Research and teaching laboratories that buy our tips keep asking for a pipette to go with them. We want to offer a hand-held, single-channel, variable pipette for 1 to 10 µL, and expect to sell 40,000 a year.

1. The user sets any volume from 1 to 10 µL, in steps of 0.05 µL or finer, and reads it as digits on the handle. The whole range takes ten turns at most, at up to 40 N mm.
2. At 10 µL it delivers within 1%. Our service desk can correct the delivery without changing the digits.
3. It works in one hand. Thumb travel is at most 24 mm. Drawing up and delivering take at most 8 N, and clearing the last drop at most 30 N. Where delivery ends, the force at least doubles, so that the user feels it.
4. At least 6 µL of extra air follows the liquid.
5. It fits universal 200 µL tips, 50 to 52.5 mm long. Their bore is 5.2 mm at the mouth and narrows 0.07 mm per mm for 10 mm; the collar is 7 mm across. The standard seat is 4.75 mm across, 7 mm below the collar's top. Whatever pushes the tip off rests at most 2 mm above the collar. One 52.5 mm tip is supplied.
6. A tip that holds with 15 N comes off, untouched by hand, with at most 15 N from the thumb.
7. It bears 25 N on the plunger, carried by the index finger, 20 N on the tip release and 20 N up through the tip.
8. It goes through steam at 121 °C for 20 minutes fully assembled, and is wiped with 70% ethanol.
9. With a tip it is at most 290 mm long; it is at most 70 by 30 mm across and 90 g.
10. Seals can be reached for greasing without disturbing the volume reading. Users can change a name label.
11. This is a mid-priced product. The maker is a moulder of small technical parts, who assembles by hand and has no gluing or welding station.

---

## What 10 µL asks of a thumb

One per cent of 10 µL is 0.1 µL. Liquid must stay out of the mechanism, so a piston moves air and the air moves the liquid. The piston's size then settles travel, accuracy and the last drop together.

| Choice | Taken | Alternative | Why the alternative loses |
|---|---|---|---|
| Piston | 0.9 mm wire, 16 mm stroke | 1.5 mm | 0.1 µL is only 0.06 mm of stroke, against 0.16 mm |
| | | 0.6 mm | 35 mm stroke; the limit is 24 mm |
| Last drop | The cylinder moves too | The piston just goes on | 6 µL / 0.636 mm² = 9.4 mm more, 25.4 mm in all |
| Reading | Geared digit wheels | Scale along the shaft | 0.05 µL is 0.08 mm, too fine to read |
| Tip release | Gear that halves the force | Direct push | 15 N plus the return spring exceeds 15 N |

## One turn, one microlitre

The button's shaft screws through a nut that slides in the frame but can't turn. A lead of 1.6 mm sweeps 0.636 × 1.6 = 1.02 µL. The air between piston and liquid stretches under the liquid's weight and takes back about 0.02 µL of that, an estimate to be tested. So one turn is 1 µL and the range is nine turns.

A PEEK click spring drops into 50 notches a turn, 0.02 µL each. A spline on the shaft turns a drive sleeve and slides through it, so the digits stay still while the thumb presses. Once a turn, two carry teeth move an eight-tooth pinion a quarter turn, and that moves the next 20-tooth wheel by one digit.

The first stop is a sleeve under a threaded nut. Turning this nut moves the stop by 0.75 mm, or 0.48 µL, a turn and leaves the digits alone. A rubber cord brakes it.

## Two pistons for the last drop

Past the first stop the wire goes on alone for 1.5 mm. The rod above it then lands on a guide tube and drives the whole 1.6 mm cylinder tube down 3.5 mm through a lower O-ring. The air is 0.636 × 1.5 + 2.01 × 3.5 = 8.0 µL, in 5 mm of thumb travel.

Spring rates follow from wire, diameter and coils, with a shear modulus of 70 GPa:

- Return spring: 0.12 N/mm, so 2.5 N at rest and 4.4 N at the first stop.
- Blow-out spring: 1.14 N/mm, preloaded by 5.2 mm. It adds 5.9 N at the first stop, which makes 10.3 N.
- Full press: 5.0 + 11.6 + 6.0 N (return, blow-out, cylinder) = 22.6 N.

At rest the cylinder spring pushes up with 4.0 N, more than the return spring's 2.5 N. A keeper spring of 6.8 N therefore holds the spring support on its seat, and the cylinder always returns to one height.

## A seat for universal tips, and a nose for the air

The tip cone carries the standard 4.75 mm seat. Below it a slim nose reaches 21 mm into the tip. It takes up about 80 µL of air (102 µL outside, less 24 µL of bore) and gives the cylinder tube room to descend.

The nose is 2.8 mm across at its end. A 50 mm tip that runs straight from 4.5 mm at 10 mm deep to a 0.5 mm orifice is 4.5 − 4 × 11 / 40 = 3.4 mm there, so 0.3 mm is left a side. The price is a nose wall of 0.8 mm.

## Pushing the tip off at half the force

The pusher's rack rolls a 12-tooth gear along a fixed rack in the shell. The gear's axle sits on a slide, which moves the ejector sleeve 5 mm for 10 mm of thumb. The first 1 mm closes the gap to the collar. The thumb then gives 15 / 2 + 3.1 = 10.6 N, plus friction.

The sleeve's foot stands 1 mm above the collar, because at the full 2 mm any sleeve that came out short would miss the limit. With the moulds trimmed to size, I allow this between seat and foot:

- Seat: 0.014 mm across, at 0.07 mm per mm, is 0.2 mm of height.
- Tip cone and sleeve: 0.2 mm each, over 98 and 83 mm.
- Slide, racks and catches: 0.1 mm.
- Play: 0.1 mm each way in bayonet, gear bore and teeth, 0.3 mm in all.

That is 1.0 mm, so the gap is 2 mm at worst, and the thumb then gives 11.5 N. A tip pushed on hard first lifts the sleeve through its play, so it has at least 1 − 0.7 + 0.3 = 0.6 mm to rise. At an estimated 25 N/mm that takes 15 N more than the 15 N that seats it.

## Handle and finger hook

The frame holds the counter, the stops and the tip cone's thread. The tip cone screws into it from below and clamps the shell's floor between them. The loops of the plunger's springs close through frame and cone, so the softer PP carries none of their load in steam.

The hook cap's four claws grip under a bead on the frame. With 25 N at 24 mm from the axis, the cap tips about its rear rim and puts 25 × 36 / 18.7 = 48 N on the two nearest claws. The hook insert's well stands less than 0.2 mm behind the claws, which overlap the bead by 0.5 mm, so they can't let go.

## Materials and processes

At 40,000 a year moulds pay. They ask for draft, even walls and gates away from running faces.

| Pieces | Material | Process and what it asks |
|---|---|---|
| Shell | PP-GF30 | Moulded, cores from both ends; glass keeps its growth near the frame's |
| Hook cap, button top; insert, setting wheel | PP | Moulded; snaps instead of glue |
| Window | PSU | Polished mould, gate at a hidden tongue |
| Frame, shaft, stop sleeve and nut, drive sleeve, slide | PPS-GF40 | Moulded, threads formed in the tool |
| Piston head | PPS-GF40 | Moulded over the rod |
| Digit wheels | PEI | Moulded, digits printed |
| Adjusting nut, pinions, click spring, gear, seal support | PEEK | Moulded |
| Cylinder head | PEEK | Moulded over the tube |
| Tip cone, ejector sleeve, pusher, spring support, keeper ring, guide tube | PVDF | Moulded; no parting line on the tip seat |
| Spacer tube | PVDF | Cut from tube |
| Rod, piston wire, cylinder tube | 316 stainless | Cut from stock; wire and tube ground and polished |
| Five springs | 304 stainless | Coiled |
| Tip; label | Medical PP; PP film | Moulded; die-cut |
| Locking cord | FKM | Cut from cord |

Bought: three FKM O-rings, a DIN 6799 clip and two ISO 2338 pins.

## Order of assembly

1. Put wheels, click spring, drive sleeve, keeper ring, pinions and axle into the frame; then nut, blow-out spring, stops, shaft and clip. Park the pusher spring under the frame's fin.
2. Lower this module into the shell and push in the lock pin. Add window, hook cap, insert, slide with gear, pusher and button.
3. Stack greased seals, cylinder, tubes, springs and piston in the cone, and screw it in.
4. Twist on the ejector sleeve. Add label and tip, then calibrate by weighing water; the button comes off to reach the stop's nut.

## Check against the brief

| Target | Verdict |
|---|---|
| Steps of 0.05 µL, digits, ten turns | Steps and turns met: 0.02 µL, nine turns. Digits show 0.1 µL, and lines on the last wheel the steps between: will that do for you, or must the counter gain a wheel? |
| Setting torque 40 N mm | To be tested; estimated 12 to 35 N mm |
| 1% at 10 µL | To be tested |
| Correction leaves the digits | Met |
| One hand, travel 24 mm | Grip to be tested; travel met: 21 mm, or 21.4 mm at the dial's end |
| 8 N and 30 N | Met: 4.4 and 22.6 N of spring; dry seals add about 3 N to the second |
| Force doubles | Met: 4.4 to 10.3 N |
| 6 µL of air | Met: 8.0 µL |
| Tip seat, 2 mm gap | Seat met for plain tips: 4.75 mm; missed for tips with a filter. Gap not shown: 1 mm as drawn, but 2 mm at worst by the sum above, with nothing to spare. If the moulds vary more, the play must shrink. To be tested: that the moulds hold these tolerances, and that a tip pushed on hard still clears the sleeve |
| Release 15 N | Met: 10.6 N, or 11.5 N at the widest gap, plus slight friction |
| 25, 20 and 20 N loads | To be tested |
| Steam and ethanol | To be tested; materials chosen for both |
| 290 mm, 70 by 30 mm, 90 g | Met: 263 mm, 62 by 26.4 mm, 75 g |
| Greasing | Met: sleeve and cone come off; lock pin and keeper ring hold the rest |
| Label | Met: slides out sideways |
| No glue or welding | Met |
| Mid price | Not costed |

Trade-offs, and what they leave open:

- Tips with a filter or a step under 3 mm in their top 21 mm don't fit, and a gauge must read the seat above the nose. If your customers use filter tips, the nose must end above the filter before release and the cylinder must move up with it, which leaves more air over the liquid: do they? The model still has the 21 mm nose.
- The cylinder tube has under 0.1 mm a side in the nose at full press. The play that tilts it must be added up before release; if it rubs, the nose's bore must widen.
- With dry seals, about 3 N of friction opposes the 4 N that returns the cylinder, so greasing matters; tests with steam must set how often.
- Forcing the dial past its ends jams the thread. Shaft and nut need stops that meet sideways, which aren't in the model yet.
- Lost motion in the dial is about half a click, 0.01 µL.
- With all play taken up, the slide's finger may hold the ejector sleeve by only 0.3 to 0.4 mm. With 20 N on the release that is 2 × (20 − 3.1) / (2.8 × 0.3) = 40 MPa, near PVDF's yield, so the slide needs a closer guide.

design.py (build123d, millimetres) builds the pieces and their assembly, and ends with product, the parts list, where each made piece names the folder of its shop programs. Its other words: bodies: what moves as one, the first standing still; joins: how the copies of a body hold; joints: a tree, each at 0 in the pose drawn; stops: copies that meet at the end of a range; couples: gears, screws, belts and cables; followers: pushed along until they touch; springs: their two ends; order: each copy with the way it comes from, and how far; show: about six seconds of the product at work; stands: false if it is held, hung or bolted down; pushed: stays until it is moved on; bends: pressed aside as the other moves; limbs: a latch, tab or flap that bends as part of its piece; yearly: how many are made in a year; spec: the ratings, loads, sizes and flows of such a product; tolerances: datums, sizes and fits that matter, by piece. Part 1 of 2:

FILE: design.py
import math
from functools import cache

from build123d import *


DRAFT = 0.55
LEAN = math.tan(math.radians(DRAFT))
STEEP = 2.5 * LEAN
PLAY = 0.1
LEAD_IN = 0.4
GATE_POCKET = 0.5  # sinks a gate's vestige below a running face

# Metering: one lead sweeps 1.02 microlitres, of which the air cushion takes 0.02
WIRE_D, LEAD, TURNS, CLICKS = 0.9, 1.6, 9, 50
STROKE, BLOW_OUT, CYLINDER_TRAVEL = 10 * LEAD, 5, 3.5
OVERRUN = LEAD / 4  # the dial runs a quarter turn past 1.0 and 10.0
EJECT = 10

# Tip and tip cone: standard 200 microlitre seat. Heights above the tip's end
TIP_LENGTH, TIP_MOUTH_D, SEAT_D, SEAT_TAPER, SEAT_DEPTH, SEAT_LENGTH = 52.5, 5.2, 4.75, 0.07, 7, 10
NOSE_Z, SEAT_LEAD_IN, SLEEVE_Z, FOOT_Z = 31.5, 1.8, TIP_LENGTH + 1, 133  # the sleeve stands 1 above the collar; tolerances and play may add 1 more
NOSE_D, NOSE_ROOT_D = 2.8, 3.7  # the nose hangs clear in the shortest standard tip

# Stack in the cone, above its nose
NOSE_BORE, THROAT_H, THROAT_D = 1.2, 8, 1.75
GLAND_H, GLAND_DEPTH, GLAND_D, BARREL_FOOT_D = 18.5, 1, 2.95, 3.55
BARREL_D, LAND_H, LAND_LENGTH, VENT_H, VENT_D = 4, 37.5, 5, 29, 1
CYLINDER_H, CYLINDER_D, CYLINDER_BORE, TUBE_LEAD_IN = 12.5, 1.6, 1.1, 0.15
SEAL_SUPPORT_D, SEAL_SUPPORT_LENGTH = 3.4, 2
HEAD_H, HEAD_D, HEAD_LENGTH, HEAD_RECESS, HEAD_GLAND_D, SEAL_BEAD = 36.5, 3.85, 4.8, 1.1, 2.26, 0.35
GUIDE_LENGTH, GUIDE_SPIGOT, GUIDE_SPIGOT_D, GUIDE_BORE, FUNNEL_D, FUNNEL_SLOPE = 9.2, 0.8, 3, 1.1, 2.3, 0.5
SPACER_D, SPACER_WALL = 3.8, 0.7
CUP_H, CUP_FLOOR_H, SUPPORT_FLANGE, SUPPORT_LENGTH, KEEPER_LENGTH = 94, 96.4, 1.5, 16.5, 5
GUIDE_H = HEAD_H + HEAD_LENGTH
SPACER_H = GUIDE_H + GUIDE_LENGTH
SEAL_H = GUIDE_H - HEAD_RECESS
CYLINDER_LENGTH = SEAL_H - CYLINDER_H
ROD_D, ROD_LENGTH, WIRE_LENGTH, WIRE_GRIP, WIRE_LEAD_IN = 2, 75.8, 34.5, 4, 0.12
ROD_H = SPACER_H - (FUNNEL_D - ROD_D) / 2 / FUNNEL_SLOPE + STROKE + BLOW_OUT - CYLINDER_TRAVEL
PISTON_HEAD_LENGTH, PISTON_FLANGE, ROD_GRIP, STEM_D = 11, 2, 8, 4.9

# Handle. Heights above the shell's foot; the hook points to -x, the window to -y
SEAM_H, SPLIT_X, GAP = 81.5, 8.3, 0.2
GRIP = [(0, 11.2, 16.5), (9.5, 11.9, 16.9), (24, 12.6, 17.5), (38, 13, 18), (53, 13.2, 18.4), (68, 13.2, 18.7)]  # height, radius, reach to +x
FLARE = [(78, 13.2, 19), (84, 13.1, 19.5), (89, 12.9, 20.7), (95, 12.7, 23), (108, 12.4, 29)]
CROWN = [(32, 95), (20, 99.7), (12, 102), (5, 103.7), (-4, 106.3), (-14, 109), (-23, 109.7), (-31.5, 106.8), (-36.8, 100.8), (-38.8, 94), (-39, 88)]
HOOK_X, HOOK_H = -24, 93.2
HOOK = [(0, 10.8, 13.2, 18.7, 13.2), (12, 10.8, 13.5, 19.5, 13.2), (26, 10.9, 12.5, 17, 13), (44, 11, 8.8, 12, 12), (66, 11.2, 5.6, 8, 10.7), (90, 11.2, 4.2, 6, 9.7),
        (120, 11, 3.6, 5, 8.9), (145, 11, 3.1, 4, 8), (163, 11.2, 2.3, 2, 6.6), (175, 11.9, 1.3, 1.1, 4.5), (182, 12.7, 0.5, 0.5, 1.8)]  # angle, inner radius, belly, back, half width
INSERT_EDGE = [(0, 11.9), (-8, 11.2), (-16, 9.5), (-24, 8.2), (-31, 6.8), (-35.4, 4.4), (-36.7, 0)]
CAP_BACK_R, WELL_R, INSERT_WALL = 12.7, 10, 1.3
CAP_BORE_R, CAP_FLOOR_H, WELL_H, LEG_R, LEG_W, PEG_X, PEG_H, PEG_D = 11.05, 88, 95, 10.45, 4, -26, 106, 2.4
CLAW_TIP_R, CLAW_ROOT_R, CLAW_SLOPE, CLAW_PRESS, KEY_W = 9.85, 10.25, 0.45, 0.1, 2.3
WINDOW_W, WINDOW_H, WINDOW_Y, OPENING_W, OPENING_TOP = 10, 24.5, -10.6, 8, 52.2
TAG_W, TAG_LENGTH, TAG_T, TAG_H, TAG_EDGE_X = 8, 25, 0.2, 66, 3.25
TAG_Y, TAG_TILT, TAG_BED, TAG_PIP, PIP_PITCH = -11.35, 10, 22.4, 0.25, 14
TAG_PLANE = Plane(Pos(0, TAG_Y, TAG_H) * Rot(Z=-TAG_TILT) * Rot(X=90))
FLOOR_H, WALL, PUSHER_WALL, PUSHER_H = 10, 1.6, 1.5, GRIP[1][0]
ROOM_R, ROOM_X, ROOM_Y, BACK_R, SPINE_R = 8.8, 6.6, -8.9, 10.2, 3.7
CATCH_HS, CATCH_Y, CATCH_T, CATCH_TALL, BARB = (23.5, 73), 7.1, 1, 2.5, 0.6
TAB_H, TAB_W, FIN_T, FIN_X = 76.5, 4.4, 1, 12.4

# Volume module, above the shell's foot
CONE_THREAD, CONE_PITCH, CONE_THREAD_LENGTH, SHAFT_THREAD, CALIBRATION_THREAD = 13, 1, 11, 7, 15
COUNTER_H, WHEEL_PITCH, CARRY_T, LOCK_T, LOCK_R, DRUM_T, DRUM_R = 28.2, 7, 1.2, 1.1, 7.5, 3.4, 8.5
TENTHS_DRUM_T, CLICK_T, CLICK_R, PAWL_T, ARBOR_D, ARBOR_FLATS, KEY_LENGTH = 7, 2.1, 6.7, 1.5, 9.4, 8.2, 3
CLICK_DEPTH, PAWL_W = 0.2, 1.2
MODULE, WHEEL_TEETH, PINION_TEETH, AXLE_D, AXLE_HOLE, AXLE_LENGTH = 0.7, 20, 8, 2, 2.06, 30
PINION_T, DRUM_PARTING = WHEEL_PITCH - DRUM_T - GAP, CARRY_T + LOCK_T + 1.2
AXLE_X = MODULE * (WHEEL_TEETH + PINION_TEETH) / 2
TENTHS_H = COUNTER_H + 2 * WHEEL_PITCH
CLICK_H = TENTHS_H + CARRY_T + LOCK_T + TENTHS_DRUM_T
BASE_H, BRIDGE_H, WEB_H, FRAME_TOP, CUP_R, BEAD_H = COUNTER_H - PLAY - WALL, CLICK_H + CLICK_T + PLAY, 80, 99, 8.9, 95.6
CONE_FLANGE_R, FRAME_FOOT_R, REGISTER_H = 7.5, 8.4, SEAM_H + 1.5
ARBOR_LENGTH = BRIDGE_H - BASE_H + 1.2
LOCK_PIN_D, LOCK_PIN_LENGTH, LOCK_PIN_X, LOCK_PIN_H = 2, 12, 11.9, BASE_H + WALL + 1.1
NUT_W, NUT_DEPTH, NUT_PLAY, NUT_FLANGE, NUT_LENGTH, CLIP_T, CLIP_GROOVE = 10.3, 12, 0.07, 1.6, 8.7, 0.7, 4
NUT_H = WEB_H - NUT_FLANGE
SHAFT_H, SPLINE_D, SPLINE_W, SPLINE_PLAY, SOCKET_LENGTH, CLIP_COLLAR, RELIEF, RELIEF_D = 45, 5.2, 1.8, 0.04, 3, 1.5, 3, 6
STOP_H, STOP_FLANGE, TOOL_SLOT_W, TOOL_SLOT_DEPTH = 94, 1.2, 2, 1.2
CALIBRATION_PITCH, CORD_D, CORD_LENGTH, CORD_Y, CORD_Z = 0.75, 1.5, 2.6, 7, 0.6

# Button
BUTTON_D, SHAFT_D, COLLAR_D, BUTTON_H, RIM_H, BUTTON_HEIGHT, FLUTES = 19, 8, 10.5, 121, 5, 8.4, 20
LIP_R, GROOVE_R, TOP_TAB_W, TOP_TAB_T, TOP_TAB_LENGTH, DISH_H = 7.8, 8.2, 3.3, 0.7, 2.65, 2.1
FLANGE_D, FLANGE_T, SPIGOT_AF, SOCKET_AF, HUB_H, HOOK_TOP, SPIGOT_LENGTH, HUB_FINGER_W = 12.4, 1, 7, 6.96, 4.2, 5.75, 6.7, 2.6
CONE_SHOULDER, SHAFT_RUN, SHAFT_TOP = FOOT_Z + FLOOR_H - NOSE_Z, NUT_H - SHAFT_H, BUTTON_H - SHAFT_H
SHAFT_SHOULDER = SHAFT_RUN + NUT_LENGTH + TURNS * LEAD + OVERRUN
THREAD_SPAN = SHAFT_RUN + RELIEF, SHAFT_SHOULDER - RELIEF - PLAY
FIRST_STOP_LENGTH = BUTTON_H - STROKE - STOP_H
SECOND_STOP_LENGTH = FIRST_STOP_LENGTH - BLOW_OUT - STOP_FLANGE

# Ejector
SLEEVE_D, SLEEVE_BORE, SLEEVE_COLLAR_D, SLEEVE_NECK, SLEEVE_LENGTH = 7.4, 5.7, 17.5, 69, 87.5
SLIDE_X, SLIDE_R, SLIDE_H = 12.6, 2.7, 1.2
GEAR_MODULE, GEAR_TEETH, GEAR_H, GEAR_X, GEAR_T, STUB_D = 0.6, 12, 17, 10.5, 2.6, 3
GEAR_R = GEAR_MODULE * GEAR_TEETH / 2
FINGER_H, FINGER_T, FINGER_W, BAYONET, SLOT_END, SLIDE_TOP = 3.3, 2.8, 2.8, 34, 5.5, 24
SLOT_Z = FOOT_Z - SLEEVE_Z + FINGER_H - PLAY

# Springs: wire, outside diameter, active coils, fitted length, free length. The keeper spring is wound left-handed
SEAT_Z = NOSE_Z + CUP_FLOOR_H + SUPPORT_FLANGE
SPRINGS = {"Return spring": (0.5, 6.4, 22, FOOT_Z + SHAFT_H - PISTON_FLANGE - SEAT_Z, 67),
           "Keeper spring": (0.7, 9, 10, FOOT_Z + BASE_H - SUPPORT_FLANGE - SEAT_Z, 47),
           "Cylinder spring": (0.4, 3.3, 16, HEAD_H - GLAND_H - GLAND_DEPTH - SEAL_SUPPORT_LENGTH, 22),
           "Blow-out spring": (0.9, 12.2, 3.5, STOP_H - WEB_H - WALL, 17.6),
           "Pusher spring": (0.5, 5, 14, TAB_H - BRIDGE_H - WALL, 26.5)}

UP = (Align.CENTER, Align.CENTER, Align.MIN)


def turned(*corners):
    """A solid of revolution about z through corners (r, z) or (r, z, fillet)."""
    with BuildPart() as solid:
        with BuildSketch(Plane.XZ) as profile:
            Polygon(*[c[:2] for c in corners], align=None)
            for r, z, radius in (c for c in corners if len(c) == 3):
                fillet(profile.vertices().sort_by_distance((r, z, 0))[0], radius)
        revolve(axis=Axis.Z)
    return solid.part


def block(x0, x1, y0, y1, z0, z1):
    """A box between two corners."""
    return Solid.make_box(abs(x1 - x0), abs(y1 - y0), abs(z1 - z0), Plane((min(x0, x1), min(y0, y1), min(z0, z1))))


def bore(d, z0, z1, x=0, lean=LEAN):
    """A core or stem with draft: d across at z0, wider toward z1."""
    return Solid.make_cone(d / 2, d / 2 + lean * abs(z1 - z0), abs(z1 - z0), Plane((x, 0, z0), z_dir=(0, 0, z1 - z0)))


def mouth(d, z, way, x=0, size=LEAD_IN):
    """A lead-in at z for a bore of d that runs on up (way 1) or down (-1)."""
    return bore(d + 2 * size, z, z + way * (size + GAP), x, -1)


def egg(plane, belly, back, half):
    """The handle's section: two half ellipses that reach belly to -x and back to +x."""
    turns = [k * math.pi / 12 for k in range(24)]
    points = [plane.from_local_coords((math.cos(t) * (back if math.cos(t) > 0 else belly), half * math.sin(t))) for t in turns]
    return Edge.make_spline(points, periodic=True, parameters=list(range(25)))


def grip(rows, wall=0):
    """The handle's form through rows, less a wall."""
    return Solid.make_loft([Wire([egg(Plane.XY.offset(h), r - wall, reach - wall, r - wall)]) for h, r, reach in rows])


@cache
def shell_form():
    return grip(GRIP + [(SEAM_H, *GRIP[-1][1:])])


@cache
def crown(depth=0):
    """All that lies under the cambered top of hook and pusher, less a depth."""
    def side(y, drop):
        line = [Vector(x + 0.35 * drop, y, h - drop) for x, h in CROWN]
        return Wire([Edge.make_spline(line), *Wire.make_polygon([line[-1], (line[-1].X, y, -5), (line[0].X, y, -5), line[0]], close=False).edges()])
    return Solid.make_loft([side(-16, depth + 2.2), side(0, depth), side(16, depth + 2.2)])


@cache
def hook_form(wall=0):
    """Sections that rise from the seam and fan round the finger."""
    radius, reach = GRIP[-1][1:]
    rings = [egg(Plane.XY.offset(h), radius - wall, reach, radius - wall) for h in (SEAM_H, SEAM_H + 4, SEAM_H + 8)]
    for angle, inner, belly, back, half in HOOK[:8 if wall else None]:
        out = Vector(1, 0, 0).rotate(Axis.Y, -angle)
        plane = Plane(Vector(HOOK_X, 0, HOOK_H) + out * (inner + belly), x_dir=out, z_dir=out.cross(Vector(0, 1, 0)))
        rings.append(egg(plane, belly - wall, back, half - wall))
    return Solid.make_loft([Wire([ring.trim(k / 4, (k + 1) / 4) for k in range(4)]) for ring in rings])


def insert_plan(inset=0):
    """The hook insert's outline as a tall prism with draft."""
    ring = INSERT_EDGE[0][1]
    half = [(ring * math.cos(math.radians(a)), ring * math.sin(math.radians(a))) for a in (0, 22.5, 45, 67.5)] + INSERT_EDGE
    edge = half + [(x, -y) for x, y in half[-2:0:-1]]
    level = lambda h, less: Edge.make_spline([(x - less * (x + 13) / 25, y * (1 - less / 10), h) for x, y in edge], periodic=True)
    return Solid.make_loft([Wire([level(h, inset + less)]) for h, less in ((CAP_FLOOR_H, 0.5), (CAP_FLOOR_H + 30, -0.5))])


def tooth(module, teeth, backlash):
    """One involute tooth of 20 degrees on +x, from the axis out."""
    pitch = module * teeth / 2
    base, tip = pitch * math.cos(math.radians(20)), pitch + 0.85 * module
    unwound = lambda r: math.tan(math.acos(base / r)) - math.acos(base / r)
    half = lambda r: (math.pi * module / 2 - backlash) / (2 * pitch) + unwound(pitch) - unwound(r)
    flank = [(r * math.cos(half(r)), r * math.sin(half(r))) for r in (base, pitch, tip)]
    with BuildSketch() as shape:
        with BuildLine():
            Line((0, 0), flank[0])
            ThreePointArc(flank)
            Line(flank[2], (flank[2][0], 0))
            mirror(about=Plane.XZ)
        make_face()
    return shape.face()


def gear(module, teeth, kept=None, turn=0, backlash=0.2):
    """A gear's outline with the teeth numbered in kept, or all."""
    one = tooth(module, teeth, backlash)
    with BuildSketch() as outline:
        Circle(module * (teeth / 2 - 1.1))
        add([one.rotate(Axis.Z, turn + k * 360 / teeth) for k in kept or range(teeth)])
    return outline.sketch


def rack(side, first, last, crest, depth):
    """Teeth first to last of the rack on that side of the ejector gear, from x = crest down to its root."""
    pitch, slope = math.pi * GEAR_MODULE, math.tan(math.radians(20))
    edge = [(side * (GEAR_R + rise * GEAR_MODULE), GEAR_H + (k + 0.5) * pitch + way * (pitch / 4 - 0.05 + rise * GEAR_MODULE * slope))
            for k in range(first, last + 1) for way, rise in ((-1, 1.1), (-1, -0.8), (1, -0.8), (1, 1.1))]
    with BuildPart() as teeth:
        with BuildSketch(Plane.YZ.offset(crest)) as outline:
            Polygon(*(edge + [(side * (GEAR_R + 1.9), h) for _, h in (edge[-1], edge[0])])[::-side], align=None)
        extrude(amount=depth, taper=-DRAFT)
        if side < 0:  # pointed ends find the gear as the pusher goes on
            extrude(outline.sketch, amount=-0.3, taper=25)
        else:  # the back corner clears the pusher
            split(bisect_by=Plane((crest, GEAR_R + 1.2, 0), z_dir=(1, 1, 0)), keep=Keep.BOTTOM)
    return teeth.part


def rib(x, y0, y1, h, tall):
    """A rib of the pusher that stands out to x, with draft."""
    with BuildPart() as solid:
        with BuildSketch(Plane.YZ.offset(x)):
            with Locations(((y0 + y1) / 2, h + tall / 2)):
                Rectangle(abs(y1 - y0), tall)
        extrude(amount=15, taper=-DRAFT)
    return solid.part


def eased(size, h):
    """A size of the shell's room at height h, which its core's draft widens."""
    return size + math.copysign(LEAN * (h - FLOOR_H - WALL), size)


def shell_room(wider=0):
    floor = FLOOR_H + WALL
    with BuildPart() as room:
        add(grip([(floor, 10.4, 15.4), (SEAM_H + 1, 11.5, 17)], -wider))
        with BuildSketch(Plane.XY.offset(floor)):
            with Locations((ROOM_X, ROOM_Y)):
                Rectangle(25, 25, align=(Align.MAX, Align.MIN))
        extrude(amount=SEAM_H, taper=-DRAFT, mode=Mode.INTERSECT)
        add(bore(2 * ROOM_R, floor, SEAM_H + 1))
        with BuildSketch(Plane.XY.offset(BASE_H - GAP)):
            SlotCenterPoint((AXLE_X / 2, 0), (AXLE_X, 0), 2 * SPINE_R)
        extrude(amount=SEAM_H + 1 - BASE_H, taper=-DRAFT)
    return room.part


def skirt_room():
    """Room for the ejector sleeve, cored corners, and the groove that the window hooks into."""
    with BuildPart() as room:
        add(bore(SLEEVE_COLLAR_D + 0.4, FLOOR_H, 0))
        with BuildSketch():
            RectangleRounded(ROOM_X + GAP, 17.4, 1, align=(Align.MIN, Align.CENTER))
        extrude(amount=FLOOR_H, taper=2 * DRAFT)
        with BuildSketch():
            with Locations((0, -8)):
                Rectangle(4.6, 4.1)
        extrude(amount=WINDOW_H, taper=DRAFT)
    return room.part


def lock_pin_hole(length):
    """Across the spine, just over the frame's lug. The fit is light, for the pusher shuts the pin in."""
    return Solid.make_cylinder(LOCK_PIN_D / 2 - 0.01, length, Plane((LOCK_PIN_X, LOCK_PIN_LENGTH / 2, LOCK_PIN_H), z_dir=(0, -1, 0)))


def tag_slot(x0, x1, z0, z1):
    """A stretch of the slanted slot in which the tag slides out sideways."""
    half = TAG_LENGTH / 2 + PLAY
    return TAG_PLANE * block(x0, x1, -half, half, z0, z1)


def make_shell():
    with BuildPart() as seat:  # for the window; the tag's bed runs out as a ramp
        add(block(-WINDOW_W / 2, WINDOW_W / 2, -15, WINDOW_Y, WINDOW_H, SEAM_H))
        add(tag_slot(TAG_W / 2, TAG_W, 0, 2))
        add(TAG_PLANE * block(0.5 - TAG_W / 2, TAG_W, -TAG_BED / 2, TAG_BED / 2, -3, 0), mode=Mode.SUBTRACT)
        with Locations(TAG_PLANE):
            with GridLocations(0, PIP_PITCH, 1, 2):
                Cone(2.2, 3, 2 * TAG_PIP)
    with BuildPart() as shell:
        add(shell_form())
        fillet(shell.edges().group_by(Axis.Z)[0], 0.6)
        split(bisect_by=Plane.YZ.offset(SPLIT_X), keep=Keep.BOTTOM)
        add(bore(2 * BACK_R, 0, SEAM_H))
        with BuildSketch(Plane.XY.offset(BASE_H - WALL)):  # spine over the carry pinions
            SlotCenterPoint((AXLE_X / 2, 0), (AXLE_X, 0), 2 * SPINE_R + 2.6)
        extrude(amount=SEAM_H - BASE_H + WALL, taper=-DRAFT)
        add(rack(1, -4, 1, GEAR_X + GEAR_T, -5))
        add([shell_room(), skirt_room(), bore(CONE_THREAD + GAP, FLOOR_H + WALL, FLOOR_H), lock_pin_hole(LOCK_PIN_LENGTH)], mode=Mode.SUBTRACT)
        # Window seat, counter opening with its pointer, and room for the window's tongue
        add(seat.part, mode=Mode.SUBTRACT)
        with BuildSketch(Plane.XZ.offset(7)):
            Polygon((-OPENING_W / 2, WINDOW_H), (OPENING_W / 2, WINDOW_H), (OPENING_W / 2, OPENING_TOP), (0.9, OPENING_TOP), (0, OPENING_TOP - 1.4),
                    (-0.9, OPENING_TOP), (-OPENING_W / 2, OPENING_TOP), align=None)
        extrude(amount=5, mode=Mode.SUBTRACT)
        add(block(-2.6, 2.6, -12, -8, SEAM_H - 2.5, SEAM_H), mode=Mode.SUBTRACT)
        # Slots for the pusher's catches and spring tab, and for the slide's finger
        add([block(5, 12, side * (CATCH_Y - BARB - PLAY), side * (CATCH_Y + CATCH_T + PLAY), h - EJECT, h + CATCH_TALL) for side in (-1, 1) for h in CATCH_HS], mode=Mode.SUBTRACT)
        add(block(12, 17, -TAB_W / 2 - GAP, TAB_W / 2 + GAP, TAB_H - EJECT - 0.5, SEAM_H), mode=Mode.SUBTRACT)
        add(block(8, 12, -FINGER_W / 2 - PLAY, FINGER_W / 2 + PLAY, 0, FINGER_H + FINGER_T + 0.3), mode=Mode.SUBTRACT)
    return shell.part


def claw_tip(r):
    """The height of the claws' slanted ends, which spring in under the frame's bead until the cap has no lift."""
    return BEAD_H + CLAW_SLOPE * (r + CLAW_PRESS - CUP_R)


def make_hook_cap():
    with BuildPart() as recess:
        add(insert_plan())
        add(crown(INSERT_WALL), mode=Mode.SUBTRACT)
    with BuildPart() as trough:  # cores the hook out
        add(hook_form(2))
        add(insert_plan(1.2), mode=Mode.INTERSECT)
        add([bore(2 * CAP_BORE_R + 2.6, 120, SEAM_H - 1, lean=STEEP), block(0, 20, -20, 20, 80, 120), bore(4.6, 120, 100, PEG_X, STEEP)], mode=Mode.SUBTRACT)
    with BuildPart() as beside:  # room for the pusher
        add(block(SPLIT_X, 30, -20, 20, SEAM_H - 1, 120))
        Cylinder(CAP_BACK_R, 120, align=UP, mode=Mode.SUBTRACT)
    with BuildPart() as cap:
        add(hook_form())
        add(crown(), mode=Mode.INTERSECT)
        add([beside.part, recess.part, trough.part], mode=Mode.SUBTRACT)
        # Bore, floor and four claws that wedge under the frame's bead; the insert's legs pass between them
        claw, floor = CUP_R + PLAY, CAP_FLOOR_H + WALL
        tips = [(r, claw_tip(r)) for r in (claw, CLAW_TIP_R)]
        add(turned((0, SEAM_H), (CAP_BORE_R + 0.3, SEAM_H), (CAP_BORE_R + 0.15, CAP_FLOOR_H), (claw + 0.15, CAP_FLOOR_H), *tips, (CLAW_ROOT_R, floor),
                   (CAP_BORE_R, floor), (CAP_BORE_R + 25 * STEEP, floor + 25), (0, floor + 25)), mode=Mode.SUBTRACT)
        with BuildSketch(Plane.XY.offset(CAP_FLOOR_H)):
            Rectangle(2 * CAP_BORE_R, KEY_W)
            Rectangle(LEG_W + 0.5, 2 * CAP_BORE_R)
            Circle(LEG_R + PLAY, mode=Mode.INTERSECT)
        extrude(amount=FRAME_TOP - CAP_FLOOR_H, taper=DRAFT, mode=Mode.SUBTRACT)
        add(bore(PEG_D - 0.06, PEG_H - GAP, 115, PEG_X), mode=Mode.SUBTRACT)
    return cap.part


def make_hook_insert():
    """Its well reaches down behind the cap's claws and locks them."""
    outside = CAP_BORE_R - PLAY
    with BuildPart() as legs:  # barbs under the cap's floor
        foot, barb = CAP_FLOOR_H - 2, CAP_FLOOR_H - PLAY / 2
        add(turned((LEG_R - 0.7, foot), (LEG_R, foot), (LEG_R + 0.55, barb - 0.35), (LEG_R + 0.55, barb), (LEG_R, barb), (LEG_R + 0.1, WELL_H + 1), (WELL_R - 0.1, WELL_H + 1), (LEG_R - 0.85, WELL_H)))
        with BuildSketch(Plane.XZ):
            Polygon((0.3 - LEG_W / 2, foot), (LEG_W / 2 - 0.3, foot), (LEG_W / 2, WELL_H + 1), (-LEG_W / 2, WELL_H + 1), align=None)
        extrude(amount=15, both=True, mode=Mode.INTERSECT)
    with BuildPart() as insert:
        add(insert_plan(PLAY))
        add(crown(INSERT_WALL), mode=Mode.SUBTRACT)
        add([bore(2 * outside + 0.2, WELL_H, 115, lean=STEEP), bore(PEG_D, PEG_H, 115, PEG_X)])
        add(crown(-0.3), mode=Mode.INTERSECT)
        add(bore(2 * WELL_R, WELL_H, 115, lean=STEEP), mode=Mode.SUBTRACT)
        fillet(insert.faces().sort_by_distance((HOOK_X, 0, 120))[0].inner_wires()[0].edges(), 0.6)
        add(legs.part)
    return insert.part


def make_window():
    half = WINDOW_W / 2 - PLAY / 2
    with BuildPart() as lip:  # the mouth of the tag holder, with its thumb notch
        with BuildSketch(Plane.XZ.offset(-WINDOW_Y)):
            with Locations((TAG_EDGE_X, TAG_H)):
                Rectangle(3, TAG_LENGTH + 1.5, align=(Align.MIN, Align.CENTER))
                Circle(1.5)
        extrude(amount=4)
    with BuildPart() as window:
        add(block(-half, half, -15, WINDOW_Y, WINDOW_H + PLAY / 2, SEAM_H - PLAY / 2))
        add(shell_form(), mode=Mode.INTERSECT)
        add([lip.part, tag_slot(-TAG_W / 2 - PLAY, TAG_W, -3, TAG_T + PLAY)], mode=Mode.SUBTRACT)
        # Tongue behind the cap, hook behind the shell, and two pips that press the tag into the dimples of its bed
        add(block(-2.5, 2.5, WINDOW_Y - 0.35, WINDOW_Y + 0.9, SEAM_H - 2.4, SEAM_H + 2))
        add([block(-1.9, 1.9, WINDOW_Y, -8.7, WINDOW_H + PLAY / 2, WINDOW_H + 1.3), block(-1.9, 1.9, -9.75, -8.7, WINDOW_H - 1, WINDOW_H + 1)])
        with Locations(TAG_PLANE.offset(TAG_T + PLAY - TAG_PIP)):
            with GridLocations(0, PIP_PITCH, 1, 2):
                Cone(0.4, 1.2, TAG_PIP + PLAY, align=UP)
    return window.part


def make_tag():
    with BuildPart() as tag:
        with BuildSketch():
            RectangleRounded(TAG_W, TAG_LENGTH, 0.8)
        extrude(amount=TAG_T)
    return tag.part


def pusher_room(wall):
    with BuildPart() as room:
        add(grip(GRIP + FLARE, wall))
        add(crown(1.2 * wall), mode=Mode.INTERSECT)
    return room.part


def make_pusher():
    edge = SPLIT_X + GAP
    out = CATCH_Y + CATCH_T
    with BuildPart() as tab:  # a ramped fork that takes the spring off the frame's fin
        nose = AXLE_X - 2.5
        add(rib(nose, -TAB_W / 2, TAB_W / 2, TAB_H, CATCH_TALL))
        split(bisect_by=Plane((nose, 0, TAB_H + 1.1), z_dir=(2, 0, 3)))
        with BuildSketch(Plane.XY.offset(TAB_H)):
            slit = FIN_T / 2 + GAP
            Polygon((0, -slit - GAP), (FIN_X + 0.4, -slit), (FIN_X + 0.4, slit), (0, slit + GAP), align=None)
        extrude(amount=4, both=True, mode=Mode.SUBTRACT)
    with BuildPart() as fittings:  # rack and four catches, which let go when the pusher's flanks are pinched
        add([rack(-1, -2, 3, GEAR_X, 8), tab.part])
        for side in (-1, 1):
            for h in CATCH_HS:
                face = eased(ROOM_X, h - EJECT) - PLAY
                plan = [(20, 0), (20, 14), (edge, 14), (edge, out), (face, out), (face, out + BARB), (face - 0.3, out + BARB), (face - 1.4, out - 0.3), (face - 1.4, 0)]
                catch = Solid.extrude(Face(Wire.make_polygon([(x, side * y, h - 1) for x, y in plan])), (0, 0, CATCH_TALL + 2))
                add(catch & rib(face - 1.5, side * CATCH_Y, side * 15, h + 0.03, CATCH_TALL - 0.06))
        add(grip(GRIP + FLARE, PUSHER_WALL / 2), mode=Mode.INTERSECT)
    with BuildPart() as pusher:
        add(grip(GRIP + FLARE))
        add(crown(), mode=Mode.INTERSECT)
        fillet([e for e in pusher.edges() if e.bounding_box().min.Z > SEAM_H], 1.5)
        add(block(edge, 40, -20, 20, PUSHER_H, 120), mode=Mode.INTERSECT)
        add([pusher_room(PUSHER_WALL), Solid.make_cylinder(CAP_BACK_R + GAP, 30, Plane.XY.offset(SEAM_H))], mode=Mode.SUBTRACT)
        add(fittings.part)
    return pusher.part


def gear_room():
    """The notch in the ejector slide, well rounded where the slide is bent most."""
    with BuildPart() as room:
        add(block(0, GEAR_X + GEAR_T + PLAY, -20, 20, GEAR_H - GEAR_R - 2, SLIDE_TOP - WALL))
        fillet(room.edges().group_by(Axis.X)[-1].sort_by(Axis.Z)[0], 1.5)
    return room.part


def make_ejector_slide():
    """Its heel above the gear rides on the shell, so that the finger can't tilt out of the sleeve."""
    with BuildPart() as slide:
        with Locations((SLIDE_X, 0, SLIDE_H)):
            Cylinder(SLIDE_R, SLIDE_TOP - SLIDE_H, align=UP)
        fillet(slide.edges().group_by(Axis.Z)[0], 0.5)
        split(bisect_by=Plane((BACK_R + PLAY, 0, 0), z_dir=(1, 0, -LEAN)))
        # Room for the gear, its stub axle, a core-out and the bayonet finger
        add(gear_room(), mode=Mode.SUBTRACT)
        add([block(0, GEAR_X + GEAR_T, -1, 1, z0, z1) for z0, z1 in ((SLIDE_H + 1.1, FINGER_H), (FINGER_H + FINGER_T, GEAR_H - GEAR_R - 3.2))], mode=Mode.SUBTRACT)
        add(Solid.make_cylinder(STUB_D / 2, GEAR_T + GAP, Plane((GEAR_X, 0, GEAR_H), z_dir=(1, 0, 0))))
        add(block(CONE_FLANGE_R + PLAY, GEAR_X + 0.5, -FINGER_W / 2, FINGER_W / 2, FINGER_H, FINGER_H + FINGER_T))
    return slide.part


def make_ejector_gear():
    with BuildPart() as wheel:
        extrude(gear(GEAR_MODULE, GEAR_TEETH, backlash=0.1), GEAR_T)
        with Locations((0, 0, GEAR_T)):
            CounterBoreHole(STUB_D / 2 + PLAY, 2.6, GATE_POCKET)
    return wheel.part


def bayonet_entry():
    """The way in for the slide's finger, flared to the collar's rim."""
    with BuildPart() as entry:
        with BuildSketch(Plane.XY.offset(SLOT_Z)):
            with PolarLocations(7.2, 1, BAYONET):
                Rectangle(4.4, FINGER_W + 2 * GAP)
        extrude(amount=SLEEVE_LENGTH - SLOT_Z, taper=-4)
    return entry.part


def make_ejector_sleeve():
    collar, top = SLEEVE_COLLAR_D / 2, SLEEVE_LENGTH
    with BuildPart() as sleeve:
        add(turned((SLEEVE_BORE / 2, 0), (SLEEVE_D / 2, 0, 0.3), (SLEEVE_D / 2 + LEAN * (SLEEVE_NECK - 0.7), SLEEVE_NECK - 0.7, 3), (collar - 0.2, SLEEVE_NECK + 0.3, 1), (collar, top),
                   (collar - 1.1, top), (collar - 1.3, SLEEVE_NECK + 1.7), (SLEEVE_BORE / 2 + LEAN * (SLEEVE_NECK + 0.7), SLEEVE_NECK + 0.7, 2.5)))
        # Bayonet slot with a nib
        with BuildSketch(Plane.YZ.offset(4)):
            y, up = FINGER_W / 2 + PLAY, SLOT_Z + FINGER_T + GAP
            Polygon((-y, SLOT_Z), (SLOT_END, SLOT_Z), (SLOT_END, up), (y + 1.4, up), (y + 0.7, up - 0.45), (y + 0.4, up - 0.45), (y, up), (-y, up), align=None)
        extrude(amount=6, mode=Mode.SUBTRACT)
        add(bayonet_entry(), mode=Mode.SUBTRACT)
    return sleeve.part


def vent(side):
    return Solid.make_cylinder(VENT_D / 2, 25, Plane((0, 0, VENT_H), z_dir=(side, 0, 0)))


def make_tip_cone():
    """Standard 200 microlitre tip seat, with a slim nose below it that takes up dead air."""
    seat, flange = TIP_LENGTH - SEAT_DEPTH - NOSE_Z, CONE_SHOULDER
    top, stem = flange + CONE_THREAD_LENGTH, (SEAT_D + SEAT_TAPER * SEAT_LENGTH) / 2
    barrel, land = GLAND_H + GLAND_DEPTH, LAND_H + LAND_LENGTH
    with BuildPart() as cone:
        add(turned((0, 0), (NOSE_D / 2, 0, 0.3), (NOSE_ROOT_D / 2, seat - SEAT_LEAD_IN), (SEAT_D / 2, seat), (stem, seat + SEAT_LENGTH), (stem + LEAN * (CUP_H - seat - SEAT_LENGTH), CUP_H), (0, CUP_H)))
        with BuildSketch(Plane.XY.offset(CUP_H)):  # flats for the service spanner
            RegularPolygon(6.2, 6, major_radius=False, rotation=30)
        extrude(amount=flange - CUP_H, taper=-DRAFT)
        add(turned((0, flange - WALL), (CONE_FLANGE_R, flange - WALL), (CONE_FLANGE_R, flange), (CONE_THREAD / 2, flange), (CONE_THREAD / 2, top), (0, top)))
        # Gland with its lead-in, barrel with a parallel land for its O-ring, and vents for the spring's chamber
        add(turned((0, GLAND_H), (GLAND_D / 2, GLAND_H), (GLAND_D / 2, barrel), (BARREL_FOOT_D / 2, barrel + (BARREL_FOOT_D - GLAND_D) / 2 / FUNNEL_SLOPE),
                   (BARREL_D / 2, LAND_H), (BARREL_D / 2, land), (BARREL_D / 2 + LEAN * (CUP_FLOOR_H - land), CUP_FLOOR_H), (0, CUP_FLOOR_H)), mode=Mode.SUBTRACT)
        add(Solid.make_cone(NOSE_BORE / 2, THROAT_D / 2, THROAT_H), mode=Mode.SUBTRACT)
        add([bore(THROAT_D, THROAT_H, GLAND_H), bore(9.5, CUP_FLOOR_H, top), vent(1), vent(-1)], mode=Mode.SUBTRACT)
    return cone.part


def make_tip():
    mouth, collar, skirt = TIP_MOUTH_D / 2, TIP_LENGTH - 5, TIP_LENGTH - 15.5
    with BuildPart() as tip:
        add(turned((0.25, 0), (0.55, 0), (1.15, 7), (1.85, 20), (2.55, skirt), (2.9, collar), (3.3, collar), (3.35, collar + 3), (3.5, collar + 3), (3.5, TIP_LENGTH),
                   (mouth, TIP_LENGTH), (mouth - SEAT_TAPER * SEAT_LENGTH / 2, TIP_LENGTH - SEAT_LENGTH), (2.1, skirt), (1.45, 20), (0.8, 7)))
        with BuildSketch(Plane.XZ, mode=Mode.PRIVATE) as rib:  # the ribs' feet stand on the standard 5.8 rack hole
            Polygon((2.4, skirt), (3.18, skirt), (3.28, collar), (2.7, collar), align=None)
        one = extrude(Plane.XZ * rib.sketch_local, 0.25, both=True, mode=Mode.PRIVATE)
        with PolarLocations(0, 6):
            add(one)
    return tip.part


def hexagon(across_flats, z0, z1):
    with BuildPart() as prism:
        with BuildSketch(Plane.XY.offset(z0)):
            RegularPolygon(across_flats / 2, 6, major_radius=False)
        extrude(amount=z1 - z0)
    return prism.part


def spline(z0, z1, play=0):
    """Four ribs that turn the counter and slide in it; the socket fits at the flanks only."""
    with BuildPart() as ribs:
        with BuildSketch(Plane.XY.offset(z0)):
            for turn in (0, 90):
                Rectangle(8, SPLINE_W + 2 * play, rotation=turn)
            Circle(SPLINE_D / 2 + 5 * play, mode=Mode.INTERSECT)
        extrude(amount=z1 - z0)
    return ribs.part


def make_setting_wheel():
    rim, recess, flat = BUTTON_D / 2, FLANGE_D / 2 + PLAY, SOCKET_AF / 2
    with BuildPart() as wheel:
        add(turned((0, FLANGE_T), (recess, FLANGE_T), (recess + PLAY, 0.3), (7, 0.3), (rim - 0.5, 1.5, 1.5), (rim, RIM_H), (GROOVE_R, RIM_H), (LIP_R, 3.9), (LIP_R, 3.4), (GROOVE_R, 3.15),
                   (GROOVE_R, 2.5), (LIP_R, DISH_H), (5.2, DISH_H), (5.1, HUB_H), (0, HUB_H)))
        # Socket for the shaft, and two free fingers that hook under the spigot's head
        add([hexagon(SOCKET_AF, 0, HUB_H), block(-HUB_FINGER_W / 2 - 1, HUB_FINGER_W / 2 + 1, -6, 6, DISH_H, HUB_H)], mode=Mode.SUBTRACT)
        with BuildSketch(Plane.YZ):
            Polygon((flat, DISH_H), (flat + 0.85, DISH_H), (flat + 0.7, HOOK_TOP), (flat - 0.4, HOOK_TOP), (flat - 0.4, HOOK_TOP - GAP), (flat, HUB_H + GAP), align=None)
            mirror(about=Plane.YZ)
        extrude(amount=HUB_FINGER_W / 2, both=True)
        chamfer(wheel.faces().sort_by_distance((5, 0, FLANGE_T))[0].inner_wires()[0].edges(), 0.3)
        with PolarLocations(rim + 0.25, FLUTES, 180 / FLUTES):
            Cone(1, 0.55, RIM_H, align=UP, mode=Mode.SUBTRACT)
    return wheel.part


def make_button_top():
    rim, top, tab, barb, end = BUTTON_D / 2 - 0.3, BUTTON_HEIGHT - RIM_H, LIP_R - 0.15, GROOVE_R - PLAY, -TOP_TAB_LENGTH
    seat, inside = SPIGOT_LENGTH - RIM_H, tab - TOP_TAB_T
    with BuildPart() as button:  # it turns on the shaft's end, and four tabs hook under the wheel's lip
        add(turned((0, top), (3, top, 25), (rim - 0.3, top - 0.9, 2.3), (rim, GAP), (tab, GAP), (tab, end + 0.7), (barb, end + 0.7), (barb, end + 0.5), (tab, end), (inside + 0.05, end),
                   (inside, top - 2, 1), (3, seat + GAP), (2.9, seat), (1.95, seat), (1.9, -0.5), (1.1, -0.5), (1, seat + GAP), (0, seat + GAP)))
        add([block(TOP_TAB_W / 2, 9, TOP_TAB_W / 2, 9, end, GAP).rotate(Axis.Z, 90 * k) for k in range(4)], mode=Mode.SUBTRACT)
    return button.part


def make_button_shaft():
    """Its flange meets both plunger stops. The stub thread is 0.5 deep and runs out into rounded reliefs."""
    top, groove, neck, head = SHAFT_TOP, SHAFT_RUN - OVERRUN, SPLINE_D / 2, SPIGOT_AF / 2 - 0.05
    collar, catch = groove - CLIP_T - PLAY / 2, top + HOOK_TOP + PLAY / 2
    root, (start, end) = RELIEF_D / 2, THREAD_SPAN
    with BuildPart() as shaft:
        add(spline(0, collar - CLIP_COLLAR))
        chamfer(shaft.edges().group_by(Axis.Z)[0], 0.3)
        # A round collar backs the groove for the DIN 6799 clip
        add(turned((0, collar - CLIP_COLLAR), (neck, collar - CLIP_COLLAR), (neck, collar), (CLIP_GROOVE / 2, collar), (CLIP_GROOVE / 2, groove), (root, groove), (root, start - 0.8),
                   (SHAFT_THREAD / 2, start), (SHAFT_THREAD / 2, end), (root, end + 0.8, 1), (root, SHAFT_SHOULDER, 0.45), (SHAFT_D / 2, SHAFT_SHOULDER), (SHAFT_D / 2, top), (0, top)))
        # Flange, hexagon and head for the setting wheel
        add(turned((0, top), (FLANGE_D / 2, top), (FLANGE_D / 2, top + FLANGE_T), (head - 0.5, top + FLANGE_T), (head - 0.5, catch), (head, catch), (head, catch + 0.3),
                   (head - LEAD_IN, top + SPIGOT_LENGTH), (0, top + SPIGOT_LENGTH)))
        add(hexagon(SPIGOT_AF, top + FLANGE_T, top + HUB_H))
        add([bore(2.7, SHAFT_RUN + 1.5, SHAFT_SHOULDER + 2), bore(3.65, SHAFT_SHOULDER + 2, top + SPIGOT_LENGTH)], mode=Mode.SUBTRACT)
    return shaft.part


def make_adjusting_nut():
    waist, end = NUT_W / 2, NUT_DEPTH / 2
    with BuildPart() as nut:
        with BuildSketch() as flange:  # its flanks follow the draft of the frame's guides
            corner = waist + LEAN * end
            Polygon((waist, 0), (corner, end), (-corner, end), (-waist, 0), (-corner, -end), (corner, -end), align=None)
            chamfer([v for v in flange.vertices() if abs(v.Y) > 1], LEAD_IN)
        extrude(amount=NUT_FLANGE)
        add(bore(9.3, NUT_LENGTH, NUT_FLANGE))
        chamfer(nut.edges().group_by(Axis.Z)[-1], LEAD_IN)
        Hole(SHAFT_THREAD / 2)
    return nut.part


def across(*corners):
    """A prism along x through corners (y, z)."""
    return Solid.extrude(Face(Wire.make_polygon([(-30, y, z) for y, z in corners])), (60, 0, 0))


def cage_opening():
    """Between the counter's plates, with draft to the front."""
    low, high, drop = BASE_H + WALL, BRIDGE_H, 40 * LEAN
    return across((-30, low - drop), (10, low), (30, low), (30, high), (10, high), (-30, high + drop))


def channel_opening():
    """Where the adjusting nut travels, with draft to front and back."""
    low, high, drop = BRIDGE_H + WALL, WEB_H + PLAY, 12 * LEAN
    return across((-12, low - drop), (0, low), (12, low - drop), (12, high + drop), (0, high), (-12, high + drop))


def make_frame():
    floor, guide, side = FLOOR_H + WALL, NUT_W / 2 + NUT_PLAY, ROOM_X
    with BuildPart() as register:  # across the seam, it sets the cap true to the shell
        fit = CAP_BORE_R + 0.25
        add(turned((0, WEB_H), (fit + PLAY, WEB_H), (fit + PLAY, SEAM_H - 0.5), (fit, SEAM_H - 0.3), (fit - 0.03, REGISTER_H - LEAD_IN), (fit - LEAD_IN, REGISTER_H), (0, REGISTER_H + 0.3)))
        add(block(GATE_POCKET - fit, eased(ROOM_X, WEB_H) - PLAY, eased(ROOM_Y, WEB_H) + PLAY, 15, WEB_H, FRAME_TOP), mode=Mode.INTERSECT)
    with BuildPart() as frame:
        add(turned((0, floor), (FRAME_FOOT_R, floor), (FRAME_FOOT_R, BASE_H), (0, BASE_H)))
        for h in (BASE_H, BRIDGE_H):  # the lock pin lies over the lower plate's lug
            with BuildSketch(Plane.XY.offset(h)):
                Circle(10.3)
                with Locations((eased(ROOM_X, h) - PLAY, eased(ROOM_Y, h) + PLAY)):
                    Rectangle(25, 25, align=(Align.MAX, Align.MIN), mode=Mode.INTERSECT)
                SlotCenterPoint((AXLE_X / 2, 0), (AXLE_X, 0), 2 * SPINE_R - 0.6)
                Circle(FRAME_FOOT_R)
            extrude(amount=WALL)
        add(register.part)
        add(block(-2.3, 2.3, -10, -FRAME_FOOT_R - PLAY, BASE_H, BASE_H + WALL), mode=Mode.SUBTRACT)  # lets the window's hook in
        add([cage_opening(), channel_opening()], mode=Mode.SUBTRACT)
        add(turned((0, WEB_H), (5.9, WEB_H), (6.2, WEB_H + 0.4), (0, WEB_H + 0.4)))  # upper stop
        with BuildSketch(Plane.XY.offset(BASE_H)):  # back of the counter's cage
            Circle(10.3)
            Circle(DRUM_R + 0.4, mode=Mode.SUBTRACT)
            with Locations((4.8, 0)):
                Rectangle(20, 20, align=(Align.MAX, Align.MIN), mode=Mode.INTERSECT)
        extrude(amount=BRIDGE_H + 0.5 - BASE_H)
        with BuildSketch(Plane.XY.offset(BRIDGE_H + 0.5)):  # guides for the adjusting nut
            end = NUT_DEPTH / 2
            lean = end * LEAN
            with PolarLocations(0, 2):
                Polygon((guide, 0), (guide + lean, -end), (side - lean, -end), (side, 0), (side - lean, end), (guide + lean, end), align=None)
        extrude(amount=WEB_H - BRIDGE_H)
        add(turned((0, WEB_H + 0.4), (CUP_R, WEB_H + 0.4), (CUP_R, BEAD_H), (CUP_R + BARB, BEAD_H + CLAW_SLOPE * BARB), (CUP_R + BARB, BEAD_H + 0.7), (CUP_R - 0.1, FRAME_TOP), (0, FRAME_TOP)))
        with BuildSketch(Plane.YZ):  # tapered key for the cap
            half = KEY_W / 2 - 0.02
            Polygon((-half, SEAM_H), (half, SEAM_H), (half, CAP_FLOOR_H + WALL), (half / 2, BEAD_H - 1), (-half / 2, BEAD_H - 1), (-half, CAP_FLOOR_H + WALL), align=None)
        extrude(amount=-CUP_R - 1)
        add(block(side - GAP, FIN_X, -FIN_T / 2, FIN_T / 2, TAB_H + 0.5, SEAM_H - 0.5))  # parks the pusher's spring until the pusher is on
        add(turned((0, floor), (CONE_THREAD / 2, floor), (CONE_THREAD / 2, BASE_H), (ARBOR_D / 2 + PLAY, BASE_H),
                   (ARBOR_D / 2 + PLAY, BRIDGE_H + WALL), (0, BRIDGE_H + WALL)), mode=Mode.SUBTRACT)
        add(turned((0, WEB_H), (4.9, WEB_H), (4.9, WEB_H + WALL), (6.4, WEB_H + WALL), (6.55, STOP_H), (CALIBRATION_THREAD / 2, STOP_H), (CALIBRATION_THREAD / 2, FRAME_TOP), (0, FRAME_TOP)), mode=Mode.SUBTRACT)
        add(bore(3.6, BRIDGE_H + 9, BRIDGE_H + 1, AXLE_X))  # guides the pusher's spring and shuts the loose axle in
        add(mouth(AXLE_HOLE, BASE_H, 1, AXLE_X, 0.3), mode=Mode.SUBTRACT)
        with Locations((AXLE_X, 0, BASE_H)):
            Cylinder(AXLE_HOLE / 2, AXLE_LENGTH + GAP, align=UP, mode=Mode.SUBTRACT)
    return frame.part


def make_calibration_sleeve():
    with BuildPart() as sleeve:
        add(bore(COLLAR_D - PLAY, FIRST_STOP_LENGTH, 0))
        Cylinder(6.2, STOP_FLANGE, align=UP)
        add(bore(SHAFT_D + GAP, FIRST_STOP_LENGTH, 0), mode=Mode.SUBTRACT)
    return sleeve.part


def tool_slot(z):
    """A slot for the service tool across the face at z."""
    return block(-10, 10, -TOOL_SLOT_W / 2, TOOL_SLOT_W / 2, z - TOOL_SLOT_DEPTH, z + TOOL_SLOT_DEPTH)


def make_calibration_nut():
    with BuildPart() as nut:
        Cylinder(CALIBRATION_THREAD / 2, SECOND_STOP_LENGTH, align=UP)
        add([bore(COLLAR_D + 0.3, 0, SECOND_STOP_LENGTH), tool_slot(SECOND_STOP_LENGTH)], mode=Mode.SUBTRACT)
        # Pocket for the cord that drags on the frame's thread
        add(block(-CORD_D / 2 - PLAY, CORD_D / 2 + PLAY, CORD_Y - CORD_D / 2, 9, CORD_Z - PLAY, CORD_Z + CORD_LENGTH + PLAY), mode=Mode.SUBTRACT)
    return nut.part


def make_locking_cord():
    with BuildPart() as cord:
        Cylinder(CORD_D / 2, CORD_LENGTH, align=UP)
    return cord.part


def make_drive_sleeve():
    top, key = ARBOR_LENGTH, CLICK_H + CLICK_T - KEY_LENGTH - BASE_H - PLAY
    socket = top - CLIP_COLLAR
    with BuildPart() as sleeve:
        Cylinder(ARBOR_D / 2, top, align=UP)
        add([block(-5, 5, side * ARBOR_FLATS / 2, side * 5, key, top) for side in (-1, 1)], mode=Mode.SUBTRACT)
        chamfer(sleeve.edges().group_by(Axis.Z)[-1], LEAD_IN)
        add(block(ARBOR_D / 2 - GATE_POCKET, 5, -5, 5, key, socket), mode=Mode.SUBTRACT)
        add([bore(6.8, socket - SOCKET_LENGTH, 0), spline(0, top, SPLINE_PLAY), bore(SPLINE_D + 0.6, socket, top)], mode=Mode.SUBTRACT)
    return sleeve.part


def counter_wheel(drum):
    """Carry teeth, locking disc and drum, as they stand just after a carry. The teeth end flush with the disc, on which the pinion rests."""
    step = 360 / WHEEL_TEETH
    with BuildPart() as wheel:
        extrude(gear(MODULE, WHEEL_TEETH, (0, 1), step / 2), CARRY_T + LOCK_T)
        Cylinder(LOCK_R, CARRY_T + LOCK_T, align=UP, mode=Mode.INTERSECT)
        with BuildSketch(Plane.XY.offset(CARRY_T)):
            Circle(LOCK_R)
            Polygon((0, 0), *[(9 * math.cos(math.radians(a)), 9 * math.sin(math.radians(a))) for a in (step / 2, 1.5 * step)], align=None, mode=Mode.SUBTRACT)
        extrude(amount=LOCK_T)
        add([bore(2 * DRUM_R, DRUM_PARTING, CARRY_T + LOCK_T + h, lean=-LEAN) for h in (0, drum)])
    return wheel.part


def make_number_wheel():
    with BuildPart() as wheel:
        add(counter_wheel(DRUM_T))
        top = CARRY_T + LOCK_T + DRUM_T
        extrude(Plane.XY.offset(top) * gear(MODULE, WHEEL_TEETH, turn=180 / WHEEL_TEETH), WHEEL_PITCH - top - PLAY / 2)
        add([bore(ARBOR_D + 0.15, WHEEL_PITCH, 0), mouth(ARBOR_D + 0.3, 0, 1)], mode=Mode.SUBTRACT)
    return wheel.part


def make_tenths_wheel():
    ring = CLICK_H - TENTHS_H
    with BuildPart() as wheel:
        add(counter_wheel(TENTHS_DRUM_T))
        with BuildSketch(Plane.XY.offset(ring)):  # fine scale
            with PolarLocations(DRUM_R, CLICKS, -90):
                Rectangle(0.65, 0.4)
        extrude(amount=-2.5, taper=DRAFT, mode=Mode.SUBTRACT)
        with BuildSketch(Plane.XY.offset(ring)):  # click ring, with flanks too flat for a pawl to hook in
            Polygon(*[Vector(0, CLICK_R - CLICK_DEPTH * (1 - k % 2)).rotate(Axis.Z, k * 180 / CLICKS) for k in range(2 * CLICKS)], align=None)
        extrude(amount=CLICK_T, taper=DRAFT)
        add([bore(ARBOR_D + 0.1, ring + CLICK_T, 0), mouth(ARBOR_D + 0.3, 0, 1)], mode=Mode.SUBTRACT)
        with BuildSketch(Plane.XY.offset(ring + CLICK_T)):  # two keys that wedge on the drive sleeve's flats
            with PolarLocations(ARBOR_FLATS / 2 - 0.04, 2, 90):
                Rectangle(1.4, 6, align=(Align.MIN, Align.CENTER))
        extrude(amount=-KEY_LENGTH, taper=DRAFT)
    return wheel.part


def make_carry_pinion():
    with BuildPart() as pinion:
        extrude(gear(MODULE, PINION_TEETH), PINION_T - LOCK_T - PLAY / 2)
        extrude(gear(MODULE, PINION_TEETH, range(1, PINION_TEETH, 2)), PINION_T)
        Hole(AXLE_D / 2 + 0.05)
        add(mouth(AXLE_D, 0, 1), mode=Mode.SUBTRACT)
    return pinion.part

def make_click_spring():
    inner = CLICK_R + 0.4
    with BuildPart() as spring:
        with BuildSketch():
            Circle(inner + PAWL_W)
            with Locations((-0.9, 0)):
                Rectangle(20, 20, align=(Align.MIN, Align.CENTER), mode=Mode.INTERSECT)
            SlotCenterPoint((AXLE_X / 2, 0), (AXLE_X, 0), 4.4)
            Circle(inner, mode=Mode.SUBTRACT)
            with PolarLocations(CLICK_R - 0.5, 2, 90):  # the pawls' noses press 0.3 into the click ring
                Polygon((0, -0.1), (0.95, -0.9), (1.3, -0.9), (1.3, 0.9), (0.95, 0.9), (0, 0.1), align=None)
            with Locations((AXLE_X, 0)):
                Circle(AXLE_D / 2 - 0.01, mode=Mode.SUBTRACT)
        extrude(amount=PAWL_T)
        add([mouth(AXLE_D, 0, 1, AXLE_X, GAP), mouth(AXLE_D, PAWL_T, -1, AXLE_X, GAP)], mode=Mode.SUBTRACT)
    return spring.part


def make_piston_head():
    flange, pip = PISTON_HEAD_LENGTH - PISTON_FLANGE, PISTON_HEAD_LENGTH - 0.6
    with BuildPart() as head:
        add(bore(STEM_D, 0, flange))
        add(turned((0, flange), (3.2, flange), (3.2, pip - 0.4), (2.8, pip), (1, pip), (0.8, PISTON_HEAD_LENGTH), (0, PISTON_HEAD_LENGTH)))
        Cylinder(ROD_D / 2, ROD_GRIP, align=UP, mode=Mode.SUBTRACT)
    return head.part


def make_piston_rod():
    with BuildPart() as rod:
        Cylinder(ROD_D / 2, ROD_LENGTH, align=UP)
        add(turned((0, 0), (WIRE_D / 2, 0), (WIRE_D / 2, WIRE_GRIP), (0, WIRE_GRIP + 0.25)), mode=Mode.SUBTRACT)
    return rod.part


def make_piston_wire():
    with BuildPart() as wire:
        Cylinder(WIRE_D / 2, WIRE_LENGTH, align=UP)
        chamfer(wire.edges().filter_by(GeomType.CIRCLE), WIRE_LEAD_IN)
    return wire.part


def tube(outside, inside, length):
    with BuildPart() as piece:
        Cylinder(outside / 2, length, align=UP)
        Hole(inside / 2)
    return piece.part


def make_spring_support():
    """Its stem and the piston head's nearly meet at blow-out, and keep the return spring from buckling."""
    with BuildPart() as support:
        Cylinder(4.6, SUPPORT_FLANGE, align=UP)
        add(bore(STEM_D, SUPPORT_LENGTH, SUPPORT_FLANGE))
        add(bore(ROD_D + GAP, SUPPORT_LENGTH, 0), mode=Mode.SUBTRACT)
    return support.part


def make_keeper_ring():
    """Screwed home in the frame, so that the drive sleeve stays in when the cone is off."""
    with BuildPart() as ring:
        Cylinder(CONE_THREAD / 2, KEEPER_LENGTH, align=UP)
        add([bore(7.4, KEEPER_LENGTH, 0), bore(9.4, KEEPER_LENGTH - SUPPORT_FLANGE, 0), tool_slot(0)], mode=Mode.SUBTRACT)
    return ring.part


def make_spacer_tube():
    return tube(SPACER_D, SPACER_D - 2 * SPACER_WALL, CUP_FLOOR_H - SPACER_H)
